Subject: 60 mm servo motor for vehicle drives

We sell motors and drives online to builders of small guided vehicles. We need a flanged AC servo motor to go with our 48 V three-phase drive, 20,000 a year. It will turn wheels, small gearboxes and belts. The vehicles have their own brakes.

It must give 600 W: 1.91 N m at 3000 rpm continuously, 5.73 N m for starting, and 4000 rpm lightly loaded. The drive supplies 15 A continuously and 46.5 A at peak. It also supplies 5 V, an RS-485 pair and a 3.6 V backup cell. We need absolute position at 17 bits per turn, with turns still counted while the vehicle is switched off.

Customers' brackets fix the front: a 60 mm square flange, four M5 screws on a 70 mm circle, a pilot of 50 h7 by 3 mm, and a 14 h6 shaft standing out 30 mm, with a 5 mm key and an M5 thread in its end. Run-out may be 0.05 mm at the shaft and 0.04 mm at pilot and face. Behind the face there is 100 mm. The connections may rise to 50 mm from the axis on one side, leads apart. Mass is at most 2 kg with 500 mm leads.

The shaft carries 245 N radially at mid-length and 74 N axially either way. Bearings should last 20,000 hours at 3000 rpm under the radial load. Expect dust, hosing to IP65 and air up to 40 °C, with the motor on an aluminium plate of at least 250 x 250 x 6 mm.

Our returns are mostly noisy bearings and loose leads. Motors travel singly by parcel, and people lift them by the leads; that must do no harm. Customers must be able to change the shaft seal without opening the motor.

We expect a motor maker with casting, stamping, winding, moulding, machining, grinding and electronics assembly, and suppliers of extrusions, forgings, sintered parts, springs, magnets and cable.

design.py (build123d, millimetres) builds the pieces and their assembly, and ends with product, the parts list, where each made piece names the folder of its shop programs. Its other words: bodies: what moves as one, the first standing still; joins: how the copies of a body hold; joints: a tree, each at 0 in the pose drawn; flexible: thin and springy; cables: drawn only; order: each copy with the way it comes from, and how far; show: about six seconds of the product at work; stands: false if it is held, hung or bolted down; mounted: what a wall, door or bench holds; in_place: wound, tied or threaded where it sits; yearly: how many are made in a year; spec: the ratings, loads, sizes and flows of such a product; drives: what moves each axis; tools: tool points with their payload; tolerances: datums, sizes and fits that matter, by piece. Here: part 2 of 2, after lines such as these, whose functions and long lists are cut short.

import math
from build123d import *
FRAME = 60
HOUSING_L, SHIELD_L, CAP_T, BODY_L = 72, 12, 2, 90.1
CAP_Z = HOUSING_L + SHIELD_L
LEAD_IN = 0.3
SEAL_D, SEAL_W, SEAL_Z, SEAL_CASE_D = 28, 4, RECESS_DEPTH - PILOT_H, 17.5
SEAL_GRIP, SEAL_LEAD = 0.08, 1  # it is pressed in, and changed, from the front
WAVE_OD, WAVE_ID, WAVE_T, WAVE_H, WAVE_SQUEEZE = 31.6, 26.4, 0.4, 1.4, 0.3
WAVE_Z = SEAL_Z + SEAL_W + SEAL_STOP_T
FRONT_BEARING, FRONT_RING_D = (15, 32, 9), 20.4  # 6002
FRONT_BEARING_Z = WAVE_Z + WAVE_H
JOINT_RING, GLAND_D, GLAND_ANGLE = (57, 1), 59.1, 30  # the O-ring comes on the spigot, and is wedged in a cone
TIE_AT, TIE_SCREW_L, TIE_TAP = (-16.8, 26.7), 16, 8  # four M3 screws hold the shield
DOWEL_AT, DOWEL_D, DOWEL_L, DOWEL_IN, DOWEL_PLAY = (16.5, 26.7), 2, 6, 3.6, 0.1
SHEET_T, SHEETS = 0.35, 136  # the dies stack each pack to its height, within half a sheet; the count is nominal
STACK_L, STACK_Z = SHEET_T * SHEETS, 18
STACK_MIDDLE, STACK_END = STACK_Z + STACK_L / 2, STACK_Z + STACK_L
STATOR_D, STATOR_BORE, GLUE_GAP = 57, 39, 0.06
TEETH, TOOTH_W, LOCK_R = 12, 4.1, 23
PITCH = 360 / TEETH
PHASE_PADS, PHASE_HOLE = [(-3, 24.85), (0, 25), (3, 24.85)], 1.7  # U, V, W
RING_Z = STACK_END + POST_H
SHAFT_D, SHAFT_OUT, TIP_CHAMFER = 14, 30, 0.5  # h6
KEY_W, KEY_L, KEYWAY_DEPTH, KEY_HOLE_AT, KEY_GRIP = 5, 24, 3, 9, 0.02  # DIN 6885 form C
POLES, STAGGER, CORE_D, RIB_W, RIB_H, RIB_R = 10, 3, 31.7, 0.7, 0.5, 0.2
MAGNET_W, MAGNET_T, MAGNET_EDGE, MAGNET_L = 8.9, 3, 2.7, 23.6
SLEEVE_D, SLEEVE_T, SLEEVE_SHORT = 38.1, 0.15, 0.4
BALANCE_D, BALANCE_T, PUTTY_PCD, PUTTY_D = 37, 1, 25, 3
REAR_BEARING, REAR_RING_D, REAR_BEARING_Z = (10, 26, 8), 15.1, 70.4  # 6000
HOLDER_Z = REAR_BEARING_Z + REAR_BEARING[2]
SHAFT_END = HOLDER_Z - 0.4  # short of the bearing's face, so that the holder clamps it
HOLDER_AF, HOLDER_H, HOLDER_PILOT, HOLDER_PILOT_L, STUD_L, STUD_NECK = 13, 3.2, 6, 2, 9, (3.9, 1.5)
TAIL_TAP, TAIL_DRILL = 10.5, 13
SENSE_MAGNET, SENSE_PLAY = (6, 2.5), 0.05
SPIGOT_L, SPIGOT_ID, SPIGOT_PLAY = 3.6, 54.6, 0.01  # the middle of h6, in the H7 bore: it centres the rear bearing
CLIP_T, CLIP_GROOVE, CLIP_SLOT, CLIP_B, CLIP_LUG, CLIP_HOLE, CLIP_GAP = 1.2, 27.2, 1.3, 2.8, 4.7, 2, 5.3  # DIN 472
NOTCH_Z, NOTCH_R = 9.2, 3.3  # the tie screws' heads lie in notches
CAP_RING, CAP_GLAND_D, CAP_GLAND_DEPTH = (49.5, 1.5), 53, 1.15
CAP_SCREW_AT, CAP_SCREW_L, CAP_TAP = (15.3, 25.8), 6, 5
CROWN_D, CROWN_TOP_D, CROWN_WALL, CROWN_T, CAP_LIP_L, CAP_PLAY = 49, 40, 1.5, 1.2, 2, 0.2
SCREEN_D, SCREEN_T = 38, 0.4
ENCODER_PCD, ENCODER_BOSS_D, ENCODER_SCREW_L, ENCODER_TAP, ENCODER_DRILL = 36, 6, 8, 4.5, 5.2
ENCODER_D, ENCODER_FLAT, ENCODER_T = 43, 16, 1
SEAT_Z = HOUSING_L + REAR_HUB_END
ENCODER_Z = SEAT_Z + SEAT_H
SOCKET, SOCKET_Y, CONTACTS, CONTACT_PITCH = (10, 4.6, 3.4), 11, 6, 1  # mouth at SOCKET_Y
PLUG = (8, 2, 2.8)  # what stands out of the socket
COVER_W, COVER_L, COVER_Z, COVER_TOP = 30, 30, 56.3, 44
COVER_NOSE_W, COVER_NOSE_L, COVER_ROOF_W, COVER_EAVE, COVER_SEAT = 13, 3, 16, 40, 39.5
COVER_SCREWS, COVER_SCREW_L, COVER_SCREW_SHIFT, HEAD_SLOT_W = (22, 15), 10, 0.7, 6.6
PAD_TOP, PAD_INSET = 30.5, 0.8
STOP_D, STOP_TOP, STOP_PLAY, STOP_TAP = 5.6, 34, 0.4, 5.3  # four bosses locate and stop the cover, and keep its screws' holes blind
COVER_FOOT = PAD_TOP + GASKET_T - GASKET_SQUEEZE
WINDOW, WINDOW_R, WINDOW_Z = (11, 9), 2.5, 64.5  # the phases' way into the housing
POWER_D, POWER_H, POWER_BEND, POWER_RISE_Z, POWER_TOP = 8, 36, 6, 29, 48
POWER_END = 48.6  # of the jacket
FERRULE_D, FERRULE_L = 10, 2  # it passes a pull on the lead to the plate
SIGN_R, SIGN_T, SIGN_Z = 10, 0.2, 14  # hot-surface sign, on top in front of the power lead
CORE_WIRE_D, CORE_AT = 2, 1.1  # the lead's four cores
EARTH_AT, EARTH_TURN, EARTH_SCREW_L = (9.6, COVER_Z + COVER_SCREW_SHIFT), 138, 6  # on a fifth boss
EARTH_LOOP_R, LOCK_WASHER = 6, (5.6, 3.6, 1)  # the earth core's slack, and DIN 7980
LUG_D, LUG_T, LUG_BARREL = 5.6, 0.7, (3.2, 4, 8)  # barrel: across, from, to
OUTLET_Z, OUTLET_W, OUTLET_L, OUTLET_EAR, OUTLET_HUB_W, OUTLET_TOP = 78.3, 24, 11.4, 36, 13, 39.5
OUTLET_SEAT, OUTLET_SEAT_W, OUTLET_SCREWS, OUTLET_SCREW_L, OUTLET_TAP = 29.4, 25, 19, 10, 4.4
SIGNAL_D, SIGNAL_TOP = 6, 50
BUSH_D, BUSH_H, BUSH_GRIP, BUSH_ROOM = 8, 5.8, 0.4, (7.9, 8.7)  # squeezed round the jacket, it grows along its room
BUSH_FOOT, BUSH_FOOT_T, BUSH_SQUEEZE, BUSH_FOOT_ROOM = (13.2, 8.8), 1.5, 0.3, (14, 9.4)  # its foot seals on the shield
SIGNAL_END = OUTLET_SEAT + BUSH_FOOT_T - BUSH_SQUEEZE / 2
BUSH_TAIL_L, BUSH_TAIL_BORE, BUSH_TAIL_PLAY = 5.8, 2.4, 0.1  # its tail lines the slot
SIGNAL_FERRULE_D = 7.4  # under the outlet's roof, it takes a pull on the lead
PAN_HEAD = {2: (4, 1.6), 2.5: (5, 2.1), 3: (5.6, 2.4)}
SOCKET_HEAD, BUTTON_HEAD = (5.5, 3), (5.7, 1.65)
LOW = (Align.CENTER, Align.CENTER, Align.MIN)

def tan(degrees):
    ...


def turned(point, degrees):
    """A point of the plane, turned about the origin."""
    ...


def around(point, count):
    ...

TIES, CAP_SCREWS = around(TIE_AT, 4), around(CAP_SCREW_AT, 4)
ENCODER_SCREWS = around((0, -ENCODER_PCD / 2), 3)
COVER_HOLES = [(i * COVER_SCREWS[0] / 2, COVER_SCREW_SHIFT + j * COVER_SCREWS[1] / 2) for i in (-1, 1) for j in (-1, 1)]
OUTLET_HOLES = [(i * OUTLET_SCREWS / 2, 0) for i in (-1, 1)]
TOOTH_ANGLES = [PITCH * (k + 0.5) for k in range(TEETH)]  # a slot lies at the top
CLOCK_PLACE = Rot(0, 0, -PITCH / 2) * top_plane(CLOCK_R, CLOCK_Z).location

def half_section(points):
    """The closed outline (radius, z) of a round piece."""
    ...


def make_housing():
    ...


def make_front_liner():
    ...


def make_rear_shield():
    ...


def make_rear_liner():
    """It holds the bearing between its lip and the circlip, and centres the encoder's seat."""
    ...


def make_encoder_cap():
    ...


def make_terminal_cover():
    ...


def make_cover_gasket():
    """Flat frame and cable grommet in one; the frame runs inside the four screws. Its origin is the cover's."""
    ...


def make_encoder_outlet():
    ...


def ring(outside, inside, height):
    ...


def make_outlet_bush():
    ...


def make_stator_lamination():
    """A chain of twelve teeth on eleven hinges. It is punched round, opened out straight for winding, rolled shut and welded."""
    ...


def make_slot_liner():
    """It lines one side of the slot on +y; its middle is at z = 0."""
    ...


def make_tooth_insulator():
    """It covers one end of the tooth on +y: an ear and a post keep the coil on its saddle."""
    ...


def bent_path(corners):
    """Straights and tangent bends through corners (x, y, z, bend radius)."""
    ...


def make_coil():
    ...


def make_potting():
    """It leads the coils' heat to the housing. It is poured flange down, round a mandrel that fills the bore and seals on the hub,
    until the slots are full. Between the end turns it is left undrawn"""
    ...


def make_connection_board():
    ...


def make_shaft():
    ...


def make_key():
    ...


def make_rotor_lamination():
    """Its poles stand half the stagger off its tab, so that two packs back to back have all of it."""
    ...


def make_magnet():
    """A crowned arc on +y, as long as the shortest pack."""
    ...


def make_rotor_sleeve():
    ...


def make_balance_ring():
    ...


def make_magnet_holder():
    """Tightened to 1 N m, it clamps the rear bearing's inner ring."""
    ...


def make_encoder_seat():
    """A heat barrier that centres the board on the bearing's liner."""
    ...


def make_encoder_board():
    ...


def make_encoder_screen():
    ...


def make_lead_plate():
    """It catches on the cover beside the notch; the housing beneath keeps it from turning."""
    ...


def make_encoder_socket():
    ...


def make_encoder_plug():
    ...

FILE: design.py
def make_encoder_magnet():
    with BuildPart() as magnet:
        Cylinder(SENSE_MAGNET[0] / 2, SENSE_MAGNET[1], align=LOW)
        chamfer(magnet.edges().filter_by(GeomType.CIRCLE), 0.2)
    return magnet.part


def make_inner_ring(size, ring_d):
    with BuildPart() as inner:
        add(ring(ring_d, size[0], size[2]))
        chamfer(inner.edges().filter_by(GeomType.CIRCLE).group_by(SortBy.RADIUS)[0], LEAD_IN)
    return inner.part


def make_outer_ring(size, ring_d):
    """With the balls and the sunken seals."""
    shoulder = size[1] - (ring_d - size[0]) + 1
    with BuildPart() as outer:
        add(ring(size[1], ring_d + 0.1, size[2]))
        chamfer(outer.edges().filter_by(GeomType.CIRCLE).group_by(SortBy.RADIUS)[-1], LEAD_IN)
        with Locations((0, 0, 0), (0, 0, size[2])):
            Cylinder(shoulder / 2, 0.6, mode=Mode.SUBTRACT)
    return outer.part


def make_seal_case():
    r, inner, wall = (SEAL_D + SEAL_GRIP) / 2, SEAL_CASE_D / 2, SEAL_D / 2 - 0.6
    with BuildPart() as case:
        revolve(half_section([(inner, 0), (r, 0), (r, SEAL_W - 0.6), (r - 0.2, SEAL_W), (wall, SEAL_W), (wall, 0.6), (inner, 0.6)]), Axis.Z)
    return case.part


def make_seal_lip():
    r, inner, outer = FRONT_BEARING[0] / 2, SEAL_CASE_D / 2, SEAL_D / 2 - 0.6
    with BuildPart() as lip:
        revolve(half_section([(r + 0.1, 0.1), (inner, 0.1), (inner, 0.6), (outer, 0.6), (outer, 1.3), (inner + 0.3, 1.3), (inner + 0.6, SEAL_W - 0.4),
                              (r + 0.6, SEAL_W - 0.4), (r, SEAL_W - 1.1), (r + 0.6, 1)]), Axis.Z)
    return lip.part


def make_wave_spring():
    def wave(radius):
        rise = (WAVE_H + WAVE_SQUEEZE - WAVE_T) / 2
        return Edge.make_spline([(*turned((radius, 0), a), rise + rise * math.cos(math.radians(3 * a))) for a in range(0, 360, 10)], periodic=True)

    sheet = Face.make_surface_from_curves(wave(WAVE_ID / 2), wave(WAVE_OD / 2))
    with BuildPart() as spring:
        extrude(sheet, amount=WAVE_T, dir=(0, 0, 1))
    return spring.part


def make_circlip():
    outer = CLIP_GROOVE / 2
    reach, across = outer - CLIP_LUG + CLIP_HOLE, CLIP_GAP / 2 + CLIP_HOLE
    turn = math.asin(across / reach)
    with BuildPart() as clip:
        with BuildSketch() as flat:
            Circle(outer + CLIP_B)
            with Locations((0, -0.2 * CLIP_B)):
                Circle(outer - 0.8 * CLIP_B, mode=Mode.SUBTRACT)
            with Locations(Rot(0, 0, math.degrees(turn)) * Pos(-CLIP_GAP / 4, -outer)):
                Rectangle(2 * CLIP_HOLE + CLIP_GAP / 2, 2 * CLIP_LUG)
            mirror(about=Plane.YZ)
            Circle(outer, mode=Mode.INTERSECT)
            Rectangle(CLIP_GAP, 2 * outer, align=(Align.CENTER, Align.MAX), mode=Mode.SUBTRACT)
            fillet(flat.vertices(), 0.2 * CLIP_B)
            with Locations(*[(side * across, -reach * math.cos(turn)) for side in (-1, 1)]):
                Circle(CLIP_HOLE / 2, mode=Mode.SUBTRACT)
        extrude(amount=CLIP_T)
    return clip.part


def make_o_ring(bore, cord):
    with BuildPart() as o_ring:
        Torus((bore + cord) / 2, cord / 2)
    return o_ring.part


def make_dowel():
    with BuildPart() as dowel:
        Cylinder(DOWEL_D / 2, DOWEL_L, align=LOW)
        chamfer(dowel.edges().filter_by(GeomType.CIRCLE), 0.2)
    return dowel.part


def make_screw(d, length, kind):
    """kind: a "socket", "button" or "pan" head."""
    head_d, head_h = {"socket": SOCKET_HEAD, "button": BUTTON_HEAD, "pan": PAN_HEAD[d]}[kind]
    with BuildPart() as screw:
        Cylinder(head_d / 2, head_h, align=LOW)
        fillet(screw.faces().sort_by(Axis.Z)[-1].edges(), head_h * {"socket": 0.1, "button": 0.85, "pan": 0.55}[kind])
        revolve(half_section([(0, 0), (d / 2, 0), (d / 2, 0.12 * d - length), (0.38 * d, -length), (0, -length)]), Axis.Z)
        with BuildSketch(Plane.XY.offset(head_h)):
            if kind == "pan":
                Rectangle(d, d / 4)
                Rectangle(d / 4, d)
            else:
                RegularPolygon(1.25 if kind == "socket" else 1, 6, major_radius=False)
        extrude(amount=-0.55 * head_h, mode=Mode.SUBTRACT)
    return screw.part


def make_earth_lug():
    across, start, end = LUG_BARREL
    with BuildPart() as lug:
        with BuildSketch():
            Circle(LUG_D / 2)
            Rectangle(start + 1, across - 0.8, align=(Align.MIN, Align.CENTER))
            Circle(3.2 / 2, mode=Mode.SUBTRACT)
        extrude(amount=LUG_T)
        with BuildSketch(Plane.YZ.offset(start)), Locations((0, across / 2)):
            Circle(across / 2)
            Circle(across / 2 - 0.5, mode=Mode.SUBTRACT)
        extrude(amount=end - start)
    return lug.part


def make_lock_washer():
    outside, inside, thickness = LOCK_WASHER
    with BuildPart() as washer:
        add(ring(outside, inside, thickness))
        with Locations(Location((outside / 2, 0, thickness / 2), (30, 0, 0))):
            Box(outside / 2, 0.22, 4 * thickness, mode=Mode.SUBTRACT)
    return washer.part


def make_power_lead():
    """The jacket from its end in the cover to where it rises; the rest of its 500 mm and its plug are left off"""
    path = bent_path([(0, 0, 0, 0), (0, POWER_RISE_Z - POWER_END, 0, POWER_BEND), (0, POWER_RISE_Z - POWER_END, POWER_TOP - POWER_H, 0)])
    with BuildPart() as lead:
        with BuildSketch(Plane.XZ):
            Circle(POWER_D / 2)
        sweep(path=path)
    return lead.part


def make_ferrule():
    return ring(FERRULE_D, POWER_D, FERRULE_L)


def make_warning_sign():
    """Its printed symbol is left undrawn"""
    with BuildPart() as sign:
        with BuildSketch() as outline:
            Polygon(*around((0, SIGN_R), 3), align=None)
            fillet(outline.vertices(), 1)
        extrude(amount=SIGN_T)
    return sign.part


def make_encoder_ferrule():
    return ring(SIGNAL_FERRULE_D, SIGNAL_D, FERRULE_L)


def make_encoder_lead():
    """The jacket's first length; the rest of its 500 mm and its plug are left off"""
    with BuildPart() as lead:
        Cylinder(SIGNAL_D / 2, SIGNAL_TOP - SIGNAL_END, align=LOW)
    return lead.part


MOTOR = Plane(origin=(0, 0, FRAME / 2), x_dir=(-1, 0, 0), z_dir=(0, 1, 0)).location  # z rearward along the axis, y up


def on_axis(z, turn=0.0, at=(0, 0)):
    return MOTOR * Pos(*at, z) * Rot(0, 0, turn)


def on_top(z, height, at=(0, 0)):
    return Pos(at[0], z + at[1], FRAME / 2 + height)


HALF = SHEETS // 2
MAGNET_PLACES = [(z, side * STAGGER / 2 + 360 * k / POLES) for z, side in ((STACK_MIDDLE, 1), (STACK_MIDDLE - MAGNET_L, -1)) for k in range(POLES)]

if __name__ == "__main__":
    stator_lamination, rotor_lamination, liner, coil = make_stator_lamination(), make_rotor_lamination(), make_slot_liner(), make_coil()
    insulator, magnet, balance_ring, dowel = make_tooth_insulator(), make_magnet(), make_balance_ring(), make_dowel()
    tie_screw, cap_screw, cover_screw = make_screw(3, TIE_SCREW_L, "socket"), make_screw(3, CAP_SCREW_L, "button"), make_screw(3, COVER_SCREW_L, "pan")
    outlet_screw, encoder_screw = make_screw(2.5, OUTLET_SCREW_L, "pan"), make_screw(2, ENCODER_SCREW_L, "pan")
    assembly = Compound(children=[
        on_axis(0) * make_housing(),  # Housing-1
        on_axis(WAVE_Z) * make_front_liner(),  # Front liner-1
        on_axis(SEAL_Z) * make_seal_case(),  # Seal case-1
        on_axis(SEAL_Z) * make_seal_lip(),  # Seal lip-1
        on_axis(WAVE_Z - WAVE_SQUEEZE / 2) * make_wave_spring(),  # Wave spring-1
        on_axis(FRONT_BEARING_Z) * make_outer_ring(FRONT_BEARING, FRONT_RING_D),  # Front bearing outer-1
        on_axis(FRONT_BEARING_Z) * make_inner_ring(FRONT_BEARING, FRONT_RING_D),  # Front bearing inner-1
        *[on_axis(STACK_Z + k * SHEET_T) * stator_lamination for k in range(SHEETS)],  # Stator lamination
        *[on_axis(z, a) * Rot(0, flip, 0) * insulator for z, flip in ((STACK_Z, 180), (STACK_END, 0)) for a in TOOTH_ANGLES],  # Tooth insulator
        *[on_axis(STACK_MIDDLE, a + shift) * Rot(0, flip, 0) * liner for shift, flip in ((-PITCH / 2, 0), (PITCH / 2, 180)) for a in TOOTH_ANGLES],  # Slot liner
        *[on_axis(STACK_Z, a) * coil for a in TOOTH_ANGLES],  # Coil
        on_axis(RING_Z) * make_connection_board(),  # Connection board-1
        on_axis(0) * make_potting(),  # Potting-1
        on_axis(0) * make_shaft(),  # Shaft-1
        on_top(-SHAFT_OUT, SHAFT_D / 2 - KEYWAY_DEPTH) * make_key(),  # Key-1
        *[on_axis(z) * balance_ring for z in (STACK_END, STACK_Z - BALANCE_T)],  # Balance ring
        *[on_axis(STACK_MIDDLE) * Rot(0, flip, 0) * Pos(0, 0, k * SHEET_T) * rotor_lamination for flip in (0, 180) for k in range(HALF)],  # Rotor lamination
        *[on_axis(z, a) * magnet for z, a in MAGNET_PLACES],  # Magnet
        on_axis(STACK_Z + SLEEVE_SHORT) * make_rotor_sleeve(),  # Rotor sleeve-1
        on_axis(HOUSING_L) * make_rear_shield(),  # Rear shield-1
        on_axis(HOUSING_L) * make_rear_liner(),  # Rear liner-1
        on_axis(HOUSING_L - 0.4 * JOINT_RING[1]) * make_o_ring(*JOINT_RING),  # Joint O-ring-1
        on_axis(HOUSING_L - DOWEL_IN, 0, DOWEL_AT) * dowel,  # Dowel-1
        MOTOR * CLOCK_PLACE * dowel,  # Dowel-2
        *[on_axis(HOUSING_L + NOTCH_Z, 0, at) * tie_screw for at in TIES],  # Tie screw
        on_axis(REAR_BEARING_Z) * make_outer_ring(REAR_BEARING, REAR_RING_D),  # Rear bearing outer-1
        on_axis(REAR_BEARING_Z) * make_inner_ring(REAR_BEARING, REAR_RING_D),  # Rear bearing inner-1
        on_axis(REAR_BEARING_Z - CLIP_T) * make_circlip(),  # Circlip-1
        on_axis(HOLDER_Z) * make_magnet_holder(),  # Magnet holder-1
        on_axis(HOLDER_Z + HOLDER_H - SENSE_MAGNET[1]) * make_encoder_magnet(),  # Encoder magnet-1
        on_axis(SEAT_Z) * make_encoder_seat(),  # Encoder seat-1
        on_axis(ENCODER_Z) * make_encoder_board(),  # Encoder board-1
        *[on_axis(ENCODER_Z + ENCODER_T, 0, at) * encoder_screw for at in ENCODER_SCREWS],  # Encoder screw
        on_axis(ENCODER_Z + ENCODER_T, 0, (0, SOCKET_Y)) * make_encoder_socket(),  # Encoder socket-1
        on_axis(ENCODER_Z + ENCODER_T, 0, (0, SOCKET_Y)) * make_encoder_plug(),  # Encoder plug-1
        on_axis(CAP_Z) * make_encoder_cap(),  # Encoder cap-1
        on_axis(BODY_L - CROWN_T - SCREEN_T) * make_encoder_screen(),  # Encoder screen-1
        on_axis(CAP_Z - CAP_GLAND_DEPTH / 2) * make_o_ring(*CAP_RING),  # Cap O-ring-1
        *[on_axis(CAP_Z + CAP_T, 0, at) * cap_screw for at in CAP_SCREWS],  # Cap screw
        on_top(OUTLET_Z, OUTLET_SEAT) * make_encoder_outlet(),  # Encoder outlet-1
        on_top(OUTLET_Z, OUTLET_SEAT - BUSH_SQUEEZE / 2) * make_outlet_bush(),  # Outlet bush-1
        on_top(OUTLET_Z, SIGNAL_END) * make_encoder_lead(),  # Encoder lead-1
        on_top(OUTLET_Z, OUTLET_SEAT + BUSH_ROOM[1] - FERRULE_L) * make_encoder_ferrule(),  # Encoder ferrule-1
        *[on_top(OUTLET_Z, OUTLET_EAR, at) * outlet_screw for at in OUTLET_HOLES],  # Outlet screw
        on_top(COVER_Z, COVER_FOOT) * make_terminal_cover(),  # Terminal cover-1
        on_top(COVER_Z, COVER_FOOT) * make_cover_gasket(),  # Cover gasket-1
        *[on_top(COVER_Z, COVER_SEAT, at) * cover_screw for at in COVER_HOLES],  # Cover screw
        on_top(POWER_END, POWER_H) * make_power_lead(),  # Power lead-1
        on_top(POWER_END - 0.1, POWER_H) * Rot(90, 0, 0) * make_ferrule(),  # Ferrule-1
        on_top(POWER_END - 0.1 - FERRULE_L, POWER_H) * Rot(90, 0, 0) * make_lead_plate(),  # Lead plate-1
        on_top(SIGN_Z, FRAME / 2) * make_warning_sign(),  # Warning sign-1
        on_top(0, STOP_TOP, EARTH_AT) * Rot(0, 0, EARTH_TURN) * make_earth_lug(),  # Earth lug-1
        on_top(0, STOP_TOP + LUG_T, EARTH_AT) * make_lock_washer(),  # Lock washer-1
        on_top(0, STOP_TOP + LUG_T + LOCK_WASHER[2], EARTH_AT) * make_screw(3, EARTH_SCREW_L, "pan"),  # Earth screw-1
    ])


def copies(name, count):
    return [f"{name}-{k + 1}" for k in range(count)]


def world(x, y, z):
    """A point or a direction of the motor's frame, without the axis' height."""
    return [-x, z, y]


def core(d, colour, *stations):
    """A wire through stations (x, rearward, over the axis, direction)."""
    return {"d": d, "finish": f"{colour} plastic", "through": [["stator", [x, z, FRAME / 2 + h], list(way)] for x, z, h, way in stations]}


def phase_wire(k, colour, place, splay):
    """A core of the lead, unbroken from its place in the jacket through the window to its pad."""
    x, height = -PHASE_PADS[k][0], PHASE_PADS[k][1]
    return core(CORE_WIRE_D, colour, (place[0] * CORE_AT, POWER_END, POWER_H + place[1] * CORE_AT, (splay[0], 1, splay[1])), (x, COVER_Z + 2, PAD_TOP + 2, (0, 1, -0.3)),
                (x, WINDOW_Z - 0.5, height + 5.7, (0, 1, -0.45)), (x, STACK_END + 1.6, height + 3.6, (0, 1, -0.85)), (x, RING_Z - 2.2, height + 1.3, (0, 1, -0.72)), (x, RING_Z, height, (0, 1, -0.45)))


def earth_wire():
    """It loops over the phases to its lug, and is the last core to come taut."""
    way, height = turned((1, 0), EARTH_TURN), STOP_TOP + LUG_BARREL[0] / 2
    x, z = (EARTH_AT[i] + LUG_BARREL[2] * way[i] for i in (0, 1))
    middle = (x - EARTH_LOOP_R * way[1], z + EARTH_LOOP_R * way[0])
    return core(CORE_WIRE_D, "#a8c020", (-CORE_AT, POWER_END, POWER_H + CORE_AT, (-0.4, 1, 0)), (middle[0] - EARTH_LOOP_R, middle[1], height + 1, (0, 1, 0)),
                (middle[0] - EARTH_LOOP_R / 2, middle[1] + EARTH_LOOP_R / 2 / tan(30), height + 0.4, (1, tan(30), -0.1)), (x, z, height, (-way[0], -way[1], 0)))


def signal_wire(k, colour):
    """From its place in the jacket through the shield's wall, round a loop of slack beside the hub, and over the board's flat to its contact."""
    a, b = turned((0.75, 0), 60 * [0, 1, 5, 2, 4, 3][k])
    x, plug_z, loop_x, loop_y = (k - (CONTACTS - 1) / 2) * CONTACT_PITCH, ENCODER_Z + ENCODER_T + SOCKET[2] / 2, 6, 19.6
    return core(0.7, colour, (a, OUTLET_Z + b, SIGNAL_END, (0, 0, -1)), (a, OUTLET_Z + b, OUTLET_SEAT - BUSH_TAIL_L, (0, 0, -1)),
                (loop_x - 1, OUTLET_Z + 1 + b, loop_y + 0.6 + a, (1, 0.1, -0.2)), (loop_x + 3.6 - b, OUTLET_Z + 4.4, loop_y - 1 + a, (0, 1, -0.15)),
                (loop_x, plug_z - 0.4 - b, loop_y - 1.4 + a, (-1, 0.1, 0)), (x, plug_z, SOCKET_Y + PLUG[1], (0, 0, -1)))


STATOR_SHEETS, ROTOR_SHEETS = copies("Stator lamination", SHEETS), copies("Rotor lamination", SHEETS)
COILS, LINERS, MAGNETS = copies("Coil", TEETH), copies("Slot liner", 2 * TEETH), copies("Magnet", 2 * POLES)
INSULATORS = copies("Tooth insulator", 2 * TEETH)
REAR, FRONT, UP, DOWN = [0, 1, 0], [0, -1, 0], [0, 0, 1], [0, 0, -1]
ROTOR_PACKS = ROTOR_SHEETS[:HALF], ROTOR_SHEETS[HALF:]
BLACK = "#2a2a2c paint"


def put(names, way, travel):
    return {"put": [names] if isinstance(names, str) else names, "from": way, "travel": travel}


product = {
    "name": "Servo motor, 60 mm flange, 48 V, 600 W",
    "yearly": 20000,
    "pieces": {
        "Housing": {"folder": "housing", "material": "aluminium A380", "finish": BLACK},
        "Rear shield": {"folder": "rear_shield", "material": "aluminium A380", "finish": BLACK},
        "Front liner": {"folder": "front_liner", "material": "steel C45", "finish": "bright steel"},
        "Rear liner": {"folder": "rear_liner", "material": "steel C45", "finish": "bright steel"},
        "Encoder cap": {"folder": "encoder_cap", "material": "aluminium A380", "finish": BLACK},
        "Terminal cover": {"folder": "terminal_cover", "material": "aluminium A380", "finish": BLACK},
        "Encoder outlet": {"folder": "encoder_outlet", "material": "aluminium A380", "finish": BLACK},
        "Cover gasket": {"folder": "cover_gasket", "material": "rubber FKM", "finish": "black rubber"},
        "Outlet bush": {"folder": "outlet_bush", "material": "rubber FKM", "finish": "black rubber"},
        "Stator lamination": {"folder": "stator_lamination", "material": "electrical steel M270-35A", "finish": "steel"},
        "Tooth insulator": {"folder": "tooth_insulator", "material": "PA6-GF30 V0", "finish": "#e8e0c8 plastic"},
        "Coil": {"folder": "coil", "material": "copper", "finish": "copper", "flexible": True},  # soft enamelled wire, class H
        "Connection board": {"folder": "connection_board", "material": "FR4", "finish": "green plastic"},
        "Shaft": {"folder": "shaft", "material": "steel C45", "finish": "bright steel",
                  "threads": [{"male": False, "d": 5, "pitch": 0.8, "from": [0, 0, SHAFT_END - HOLDER_PILOT_L], "to": [0, 0, SHAFT_END - TAIL_TAP]}]},
        "Rotor lamination": {"folder": "rotor_lamination", "material": "electrical steel M270-35A", "finish": "steel"},
        "Rotor sleeve": {"folder": "rotor_sleeve", "material": "stainless steel 304", "finish": "stainless steel"},
        "Balance ring": {"folder": "balance_ring", "material": "brass C260", "finish": "brass"},
        "Magnet holder": {"folder": "magnet_holder", "material": "brass C360", "finish": "brass",
                          "threads": [{"male": True, "d": 5, "pitch": 0.8, "from": [0, 0, -HOLDER_PILOT_L - STUD_NECK[1]], "to": [0, 0, -STUD_L]}]},
        "Encoder seat": {"folder": "encoder_seat", "material": "PBT-GF30", "finish": "#8a5a2b plastic"},
        "Encoder board": {"folder": "encoder_board", "material": "FR4", "finish": "green plastic"},
        "Encoder screen": {"folder": "encoder_screen", "material": "galvanised steel DX51D", "finish": "zinc steel"},
        "Lead plate": {"folder": "lead_plate", "material": "stainless steel 304", "finish": "stainless steel"},
        "Slot liner": {"bought": "aramid slot liner 0.13 mm, class H, creased strip", "material": "aramid paper", "finish": "#f0e6c0 plastic", "grams": 0.07, "flexible": True},
        "Magnet": {"bought": "NdFeB arc magnet N48SH 8.9 x 3 x 23.6, nickel plated", "material": "neodymium", "finish": "nickel", "grams": 4.57},
        "Potting": {"bought": "potting resin, alumina-filled epoxy, class F, 1.2 W/m K", "material": "epoxy resin", "finish": "#3a3f48 plastic", "grams": 44.5},  # 19.4 cm3 are poured, at 2.3 g/cm3
        "Encoder magnet": {"bought": "NdFeB disc magnet N35UH 6 x 2.5, magnetised across its diameter, 180 C", "material": "neodymium", "finish": "nickel", "grams": 0.53},
        "Key": {"bought": "parallel key DIN6885 C 5 x 5 x 24 with M3 jacking hole", "material": "steel C45", "finish": "bright steel", "grams": 4.3},
        # Both bearings are sealed, with C3 clearance and high-temperature grease.
        "Front bearing outer": {"bought": "BEARING 6002"},
        "Front bearing inner": {"bought": "BEARING 6002"},
        "Rear bearing outer": {"bought": "BEARING 6000"},
        "Rear bearing inner": {"bought": "BEARING 6000"},
        "Seal case": {"bought": "rotary shaft seal 15 x 28 x 4, metal cased, FKM", "material": "steel", "finish": "bright steel", "grams": 3.1},
        "Seal lip": {"bought": "rotary shaft seal 15 x 28 x 4, metal cased, FKM", "material": "rubber FKM", "finish": "black rubber", "grams": 0.9},
        "Wave spring": {"bought": "wave spring washer for a 32 mm bearing, 31.6 x 26.4 x 0.4, free height 3, 56 N at 1.4", "material": "spring steel", "finish": "bright steel", "grams": 0.74, "flexible": True},
        "Circlip": {"bought": "bore circlip DIN 472 26 x 1.2, groove 27.2 x 1.3", "material": "spring steel", "finish": "blackened spring steel", "grams": 1.6},
        "Joint O-ring": {"bought": "ORING 57x1", "material": "rubber FKM"},
        "Cap O-ring": {"bought": "ORING 49.5x1.5", "material": "rubber FKM"},
        "Dowel": {"bought": "ISO2338 2x6"},
        "Tie screw": {"bought": "ISO4762 M3x16", "finish": "stainless steel"},
        "Cap screw": {"bought": "ISO7380 M3x6", "finish": "stainless steel"},
        "Cover screw": {"bought": "ISO7045 M3x10", "finish": "stainless steel"},
        "Outlet screw": {"bought": "ISO7045 M2.5x10", "finish": "stainless steel"},
        "Encoder screw": {"bought": "ISO7045 M2x8"},
        "Earth screw": {"bought": "ISO7045 M3x6"},
        "Lock washer": {"bought": "spring lock washer M3, DIN 7980, square section, 3.1 x 5.6 x 1", "material": "zinc steel", "finish": "zinc steel", "grams": 0.1},
        "Earth lug": {"bought": "bare ring terminal 1.5 mm2, M3", "material": "copper, tinned", "finish": "tin", "grams": 0.27},
        "Power lead": {"bought": "motor cable 4 x 1.5 mm2 ETFE cores, 300 V 20 A, 8 mm TPE jacket, 125 C", "material": "TPE", "finish": "#2a2a2c plastic", "grams": 3.2},  # 300 V is its insulation; it carries 48 V
        "Ferrule": {"bought": "crimp ring for 8 mm cable", "material": "brass", "finish": "nickel", "grams": 0.48},
        "Warning sign": {"bought": "hot-surface sign ISO 7010 W017, printed aluminium foil, self-adhesive, 150 C", "material": "aluminium", "finish": "#f5c400 paint", "grams": 0.07},
        "Encoder lead": {"bought": "encoder cable 3 x 2 x 0.08 mm2 with screen, 6 mm TPE jacket, 125 C", "material": "TPE", "finish": "#2a2a2c plastic", "grams": 0.9},
        "Encoder ferrule": {"bought": "crimp ring for 6 mm cable", "material": "brass", "finish": "nickel", "grams": 0.25},
        "Encoder socket": {"bought": "automotive wire-to-board socket, 6 pins, 1 mm pitch, locking, 1 A, 125 C", "material": "PA6", "finish": "#efe8d8 plastic", "grams": 0.17},
        "Encoder plug": {"bought": "automotive wire-to-board plug, 6 pins, 1 mm pitch, locking, 1 A, 125 C", "material": "PBT", "finish": "white plastic", "grams": 0.13},
    },
    "bodies": {
        "stator": ["Housing-1"],
        "rotor": ["Shaft-1", "Key-1", *ROTOR_SHEETS, *MAGNETS, "Rotor sleeve-1", *copies("Balance ring", 2),
                  "Front bearing inner-1", "Rear bearing inner-1", "Magnet holder-1", "Encoder magnet-1"],
    },
    "joins": [
        # The dies clinch the sheets into three packs, peg into pit; a pack's end sheet is pierced where the others have pegs
        *[[sheet, following, "crimp"] for pack in (STATOR_SHEETS, *ROTOR_PACKS) for sheet, following in zip(pack, pack[1:])],
        *[[sheet, following, "weld"] for sheet, following in zip(STATOR_SHEETS, STATOR_SHEETS[1:])],  # one laser seam along the groove closes the ring
        *[[sheet, "Housing-1", "glue"] for sheet in STATOR_SHEETS],
        # The resin bonds insulators, liners and coils.
        *[[insulator, STATOR_SHEETS[0 if k < TEETH else -1], "glue"] for k, insulator in enumerate(INSULATORS)],
        *[[liner, INSULATORS[TEETH + k % TEETH], "glue"] for k, liner in enumerate(LINERS)],
        *[[coil, liner, "glue"] for coil, liner in zip(COILS, LINERS)],
        ["Potting-1", "Housing-1", "glue"],
        *[[coil, "Connection board-1", "solder"] for coil in COILS],
        *[[piece, "Shaft-1", "press"] for piece in [*ROTOR_SHEETS, *copies("Balance ring", 2), "Key-1", "Front bearing inner-1", "Rear bearing inner-1"]],
        *[[magnet, ROTOR_SHEETS[HALF // 2 + HALF * (k // POLES)], "magnet"] for k, magnet in enumerate(MAGNETS)],
        *[[magnet, "Rotor sleeve-1", "glue"] for magnet in MAGNETS],  # the same epoxy beds them on the core
        ["Encoder magnet-1", "Magnet holder-1", "glue"], ["Magnet holder-1", "Shaft-1", "glue"],  # thread locker, against the reversals
        ["Front liner-1", "Housing-1", "press"], ["Rear liner-1", "Rear shield-1", "press"],  # with retaining compound
        ["Seal case-1", "Housing-1", "press"], ["Dowel-1", "Housing-1", "press"], ["Dowel-2", "Housing-1", "press"],
        ["Circlip-1", "Rear liner-1", "snap"], ["Encoder screen-1", "Encoder cap-1", "glue"],
        ["Encoder socket-1", "Encoder board-1", "solder"], ["Encoder plug-1", "Encoder socket-1", "press"],  # its latch is left undrawn
        ["Ferrule-1", "Power lead-1", "crimp"], ["Power lead-1", "Cover gasket-1", "press"],
        ["Lead plate-1", "Power lead-1", "press"], ["Warning sign-1", "Housing-1", "glue"],
        ["Encoder ferrule-1", "Encoder lead-1", "crimp"], ["Encoder lead-1", "Outlet bush-1", "press"],
    ],
    "joints": [{"name": "shaft", "type": "hinge", "on": "stator", "moves": "rotor", "at": [0, FRONT_BEARING_Z + FRONT_BEARING[2] / 2, FRAME / 2], "axis": FRONT}],
    # 8.8 V per 1000 rpm, 0.064 ohm a phase; with hot magnets, 1.91 N m at 14.3 A and 5.8 N m at 46.5 A.
    # Rated, it loses about 75 W hot: on a 250 x 250 x 6 plate in air of 40 C, the case comes to about 115 C and the winding to 135 C.
    "drives": [{"joint": "shaft", "by": ["Coil-1", "Magnet-1"], "rated": 1.91, "peak": 5.73, "speed": 24000, "brake": False}],
    "tools": [{"on": "Shaft-1", "at": [0, -SHAFT_OUT / 2, FRAME / 2], "payload_kg": 25}],  # 245 N radial

    # Supply: both rails come from the separate drive, which holds the current limit and the emergency stop.
    #   48 V three-phase, 15 A rated, 46.5 A peak: power lead, U red, V blue, W black, soldered to the connection board and the twelve coils in star.
    #   Earth: power lead, yellow-green, to the lug on the housing.
    #   5 V, 60 mA, and the 3.6 V cell that keeps the turn count: encoder lead, to the encoder board; its RS-485 pair takes the angle back.
    #   The cell feeds the counter only while the 5 V are off. The encoder lead's screen is earthed at the drive.
    # There is no brake or fan. The encoder's controller reports its own temperature, and the drive trips on that and on overload.
    "cables": [
        phase_wire(0, "red", (1, 1), (0.35, -0.1)), phase_wire(1, "blue", (1, -1), (-0.1, -0.2)), phase_wire(2, "black", (-1, -1), (-0.2, -0.2)), earth_wire(),
        *[signal_wire(k, colour) for k, colour in enumerate(("red", "black", "blue", "white", "orange", "brown"))],
    ],
    "order": [
        put("Housing-1", UP, 70),
        put("Front liner-1", REAR, 75), put("Dowel-2", world(*turned((0, 1), -PITCH / 2), 0), 10),
        {"group": "stator pack", "steps": [
            *[put(sheet, REAR, 5) for sheet in STATOR_SHEETS],  # in the die
            # The pack is opened on its hinges, insulated and wound, rolled shut round a mandrel and welded.
            put(INSULATORS[:TEETH], FRONT, 10), put(INSULATORS[TEETH:], REAR, 10), put(LINERS[:TEETH], REAR, 60), put(LINERS[TEETH:], REAR, 60),
            *[{"put": [coil], "in_place": "wound"} for coil in COILS]]},
        put("@stator pack", REAR, 70),
        {"put": ["Potting-1"], "in_place": "poured"},
        {"group": "power exit", "steps": [put("Cover gasket-1", UP, 10), put("Power lead-1", FRONT, 12), put("Lead plate-1", REAR, 28), put("Ferrule-1", REAR, 28)]},
        put("@power exit", UP, 20),  # its three phases go in through the window
        put("Connection board-1", REAR, 10),  # phases and coil ends are soldered on its open rear side
        put("Earth lug-1", UP, 20), put("Lock washer-1", UP, 20), put("Earth screw-1", UP, 20),  # the lug comes crimped on its core
        put("Terminal cover-1", UP, 20), put(copies("Cover screw", 4), UP, 18),
        put("Wave spring-1", REAR, 75), put("Dowel-1", REAR, 10),
        {"group": "shield pack", "steps": [
            put("Rear shield-1", UP, 70), put("Rear liner-1", FRONT, 15), put(["Rear bearing outer-1", "Rear bearing inner-1"], FRONT, 15), put("Circlip-1", FRONT, 10),
            put("Joint O-ring-1", FRONT, 10)]},  # greased
        {"group": "rear core", "steps": [put(sheet, REAR, 5) for sheet in ROTOR_PACKS[0]]},  # in the die
        {"group": "front core", "steps": [put(sheet, FRONT, 5) for sheet in ROTOR_PACKS[1]]},
        {"group": "rotor pack", "steps": [
            put("Shaft-1", UP, 30), put("Balance ring-1", FRONT, 100), put("@rear core", FRONT, 100), put("@front core", FRONT, 75),
            *[put(name, world(*turned((0, 1), a), 0), 10) for name, (z, a) in zip(MAGNETS, MAGNET_PLACES)],
            put("Rotor sleeve-1", FRONT, 100), put("Balance ring-2", FRONT, 55),
            put(["Front bearing inner-1", "Front bearing outer-1"], FRONT, 55),
            put("@shield pack", REAR, 20)]},  # pressed by the inner ring, through the liner's lip, with the shaft's tip on the anvil
        put("@rotor pack", REAR, 110), put(copies("Tie screw", 4), REAR, 22),  # guided between centres, with the shield turned to its dowel
        put("Magnet holder-1", REAR, 18), put("Encoder magnet-1", REAR, 10), put("Encoder seat-1", REAR, 10),
        {"group": "encoder", "steps": [put("Encoder board-1", REAR, 10), put("Encoder socket-1", REAR, 10)]},
        put("@encoder", REAR, 10), put(copies("Encoder screw", 3), REAR, 12),
        {"group": "encoder exit", "steps": [
            put("Encoder lead-1", UP, 25), put("Encoder outlet-1", UP, 25), put("Encoder ferrule-1", DOWN, 15), put("Outlet bush-1", DOWN, 15)]},
        put("@encoder exit", UP, 15), put(copies("Outlet screw", 2), UP, 15),  # the lead comes with its plug on, which goes ahead through the slot
        {"put": ["Encoder plug-1"], "path": [[0, 0, 4], [0, 10, 0]]},
        put("Cap O-ring-1", REAR, 10),
        {"group": "cap", "steps": [put("Encoder cap-1", REAR, 10), put("Encoder screen-1", FRONT, 12)]},
        put("@cap", REAR, 12), put(copies("Cap screw", 4), REAR, 12),
        put("Warning sign-1", UP, 10),
        put(["Seal case-1", "Seal lip-1"], FRONT, 40), put("Key-1", UP, 10),
    ],
    "show": [{"move": {"shaft": 90}, "seconds": 0.8}, {"move": {"shaft": -90}, "seconds": 1}, {"move": {"shaft": 1080}, "seconds": 2.4, "steady": True}, {"move": {"shaft": 0}, "seconds": 2}],
    "tolerances": {
        "Housing": {"features": [{"at": [STATOR_D / 2, 0, HOUSING_L - SPIGOT_L], "size": "H7"}]},
        "Rear shield": {"features": [{"at": [(STATOR_D - SPIGOT_PLAY) / 2, 0, -SPIGOT_L / 2], "size": "js6"}]},
    },
    "stands": False,
    "mounted": ["Housing-1"],
    "spec": {
        "size": [FRAME, SHAFT_OUT + BODY_L, FRAME / 2 + SIGNAL_TOP], "grams": 1700, "volts": 48, "watts": 600, "ip": 65,
        "mates": [["Housing-1", "PCD 70"], ["Shaft-1", "M5"]],
        "loads": [{"on": "Shaft-1", "newtons": 245, "way": [0, 0, -1], "at": [0, -SHAFT_OUT / 2, FRAME / 2]},
                  {"on": "Shaft-1", "newtons": 74, "way": REAR, "at": [0, -SHAFT_OUT, FRAME / 2]}, {"joint": "shaft", "newton_metres": 5.73}],
    },
}
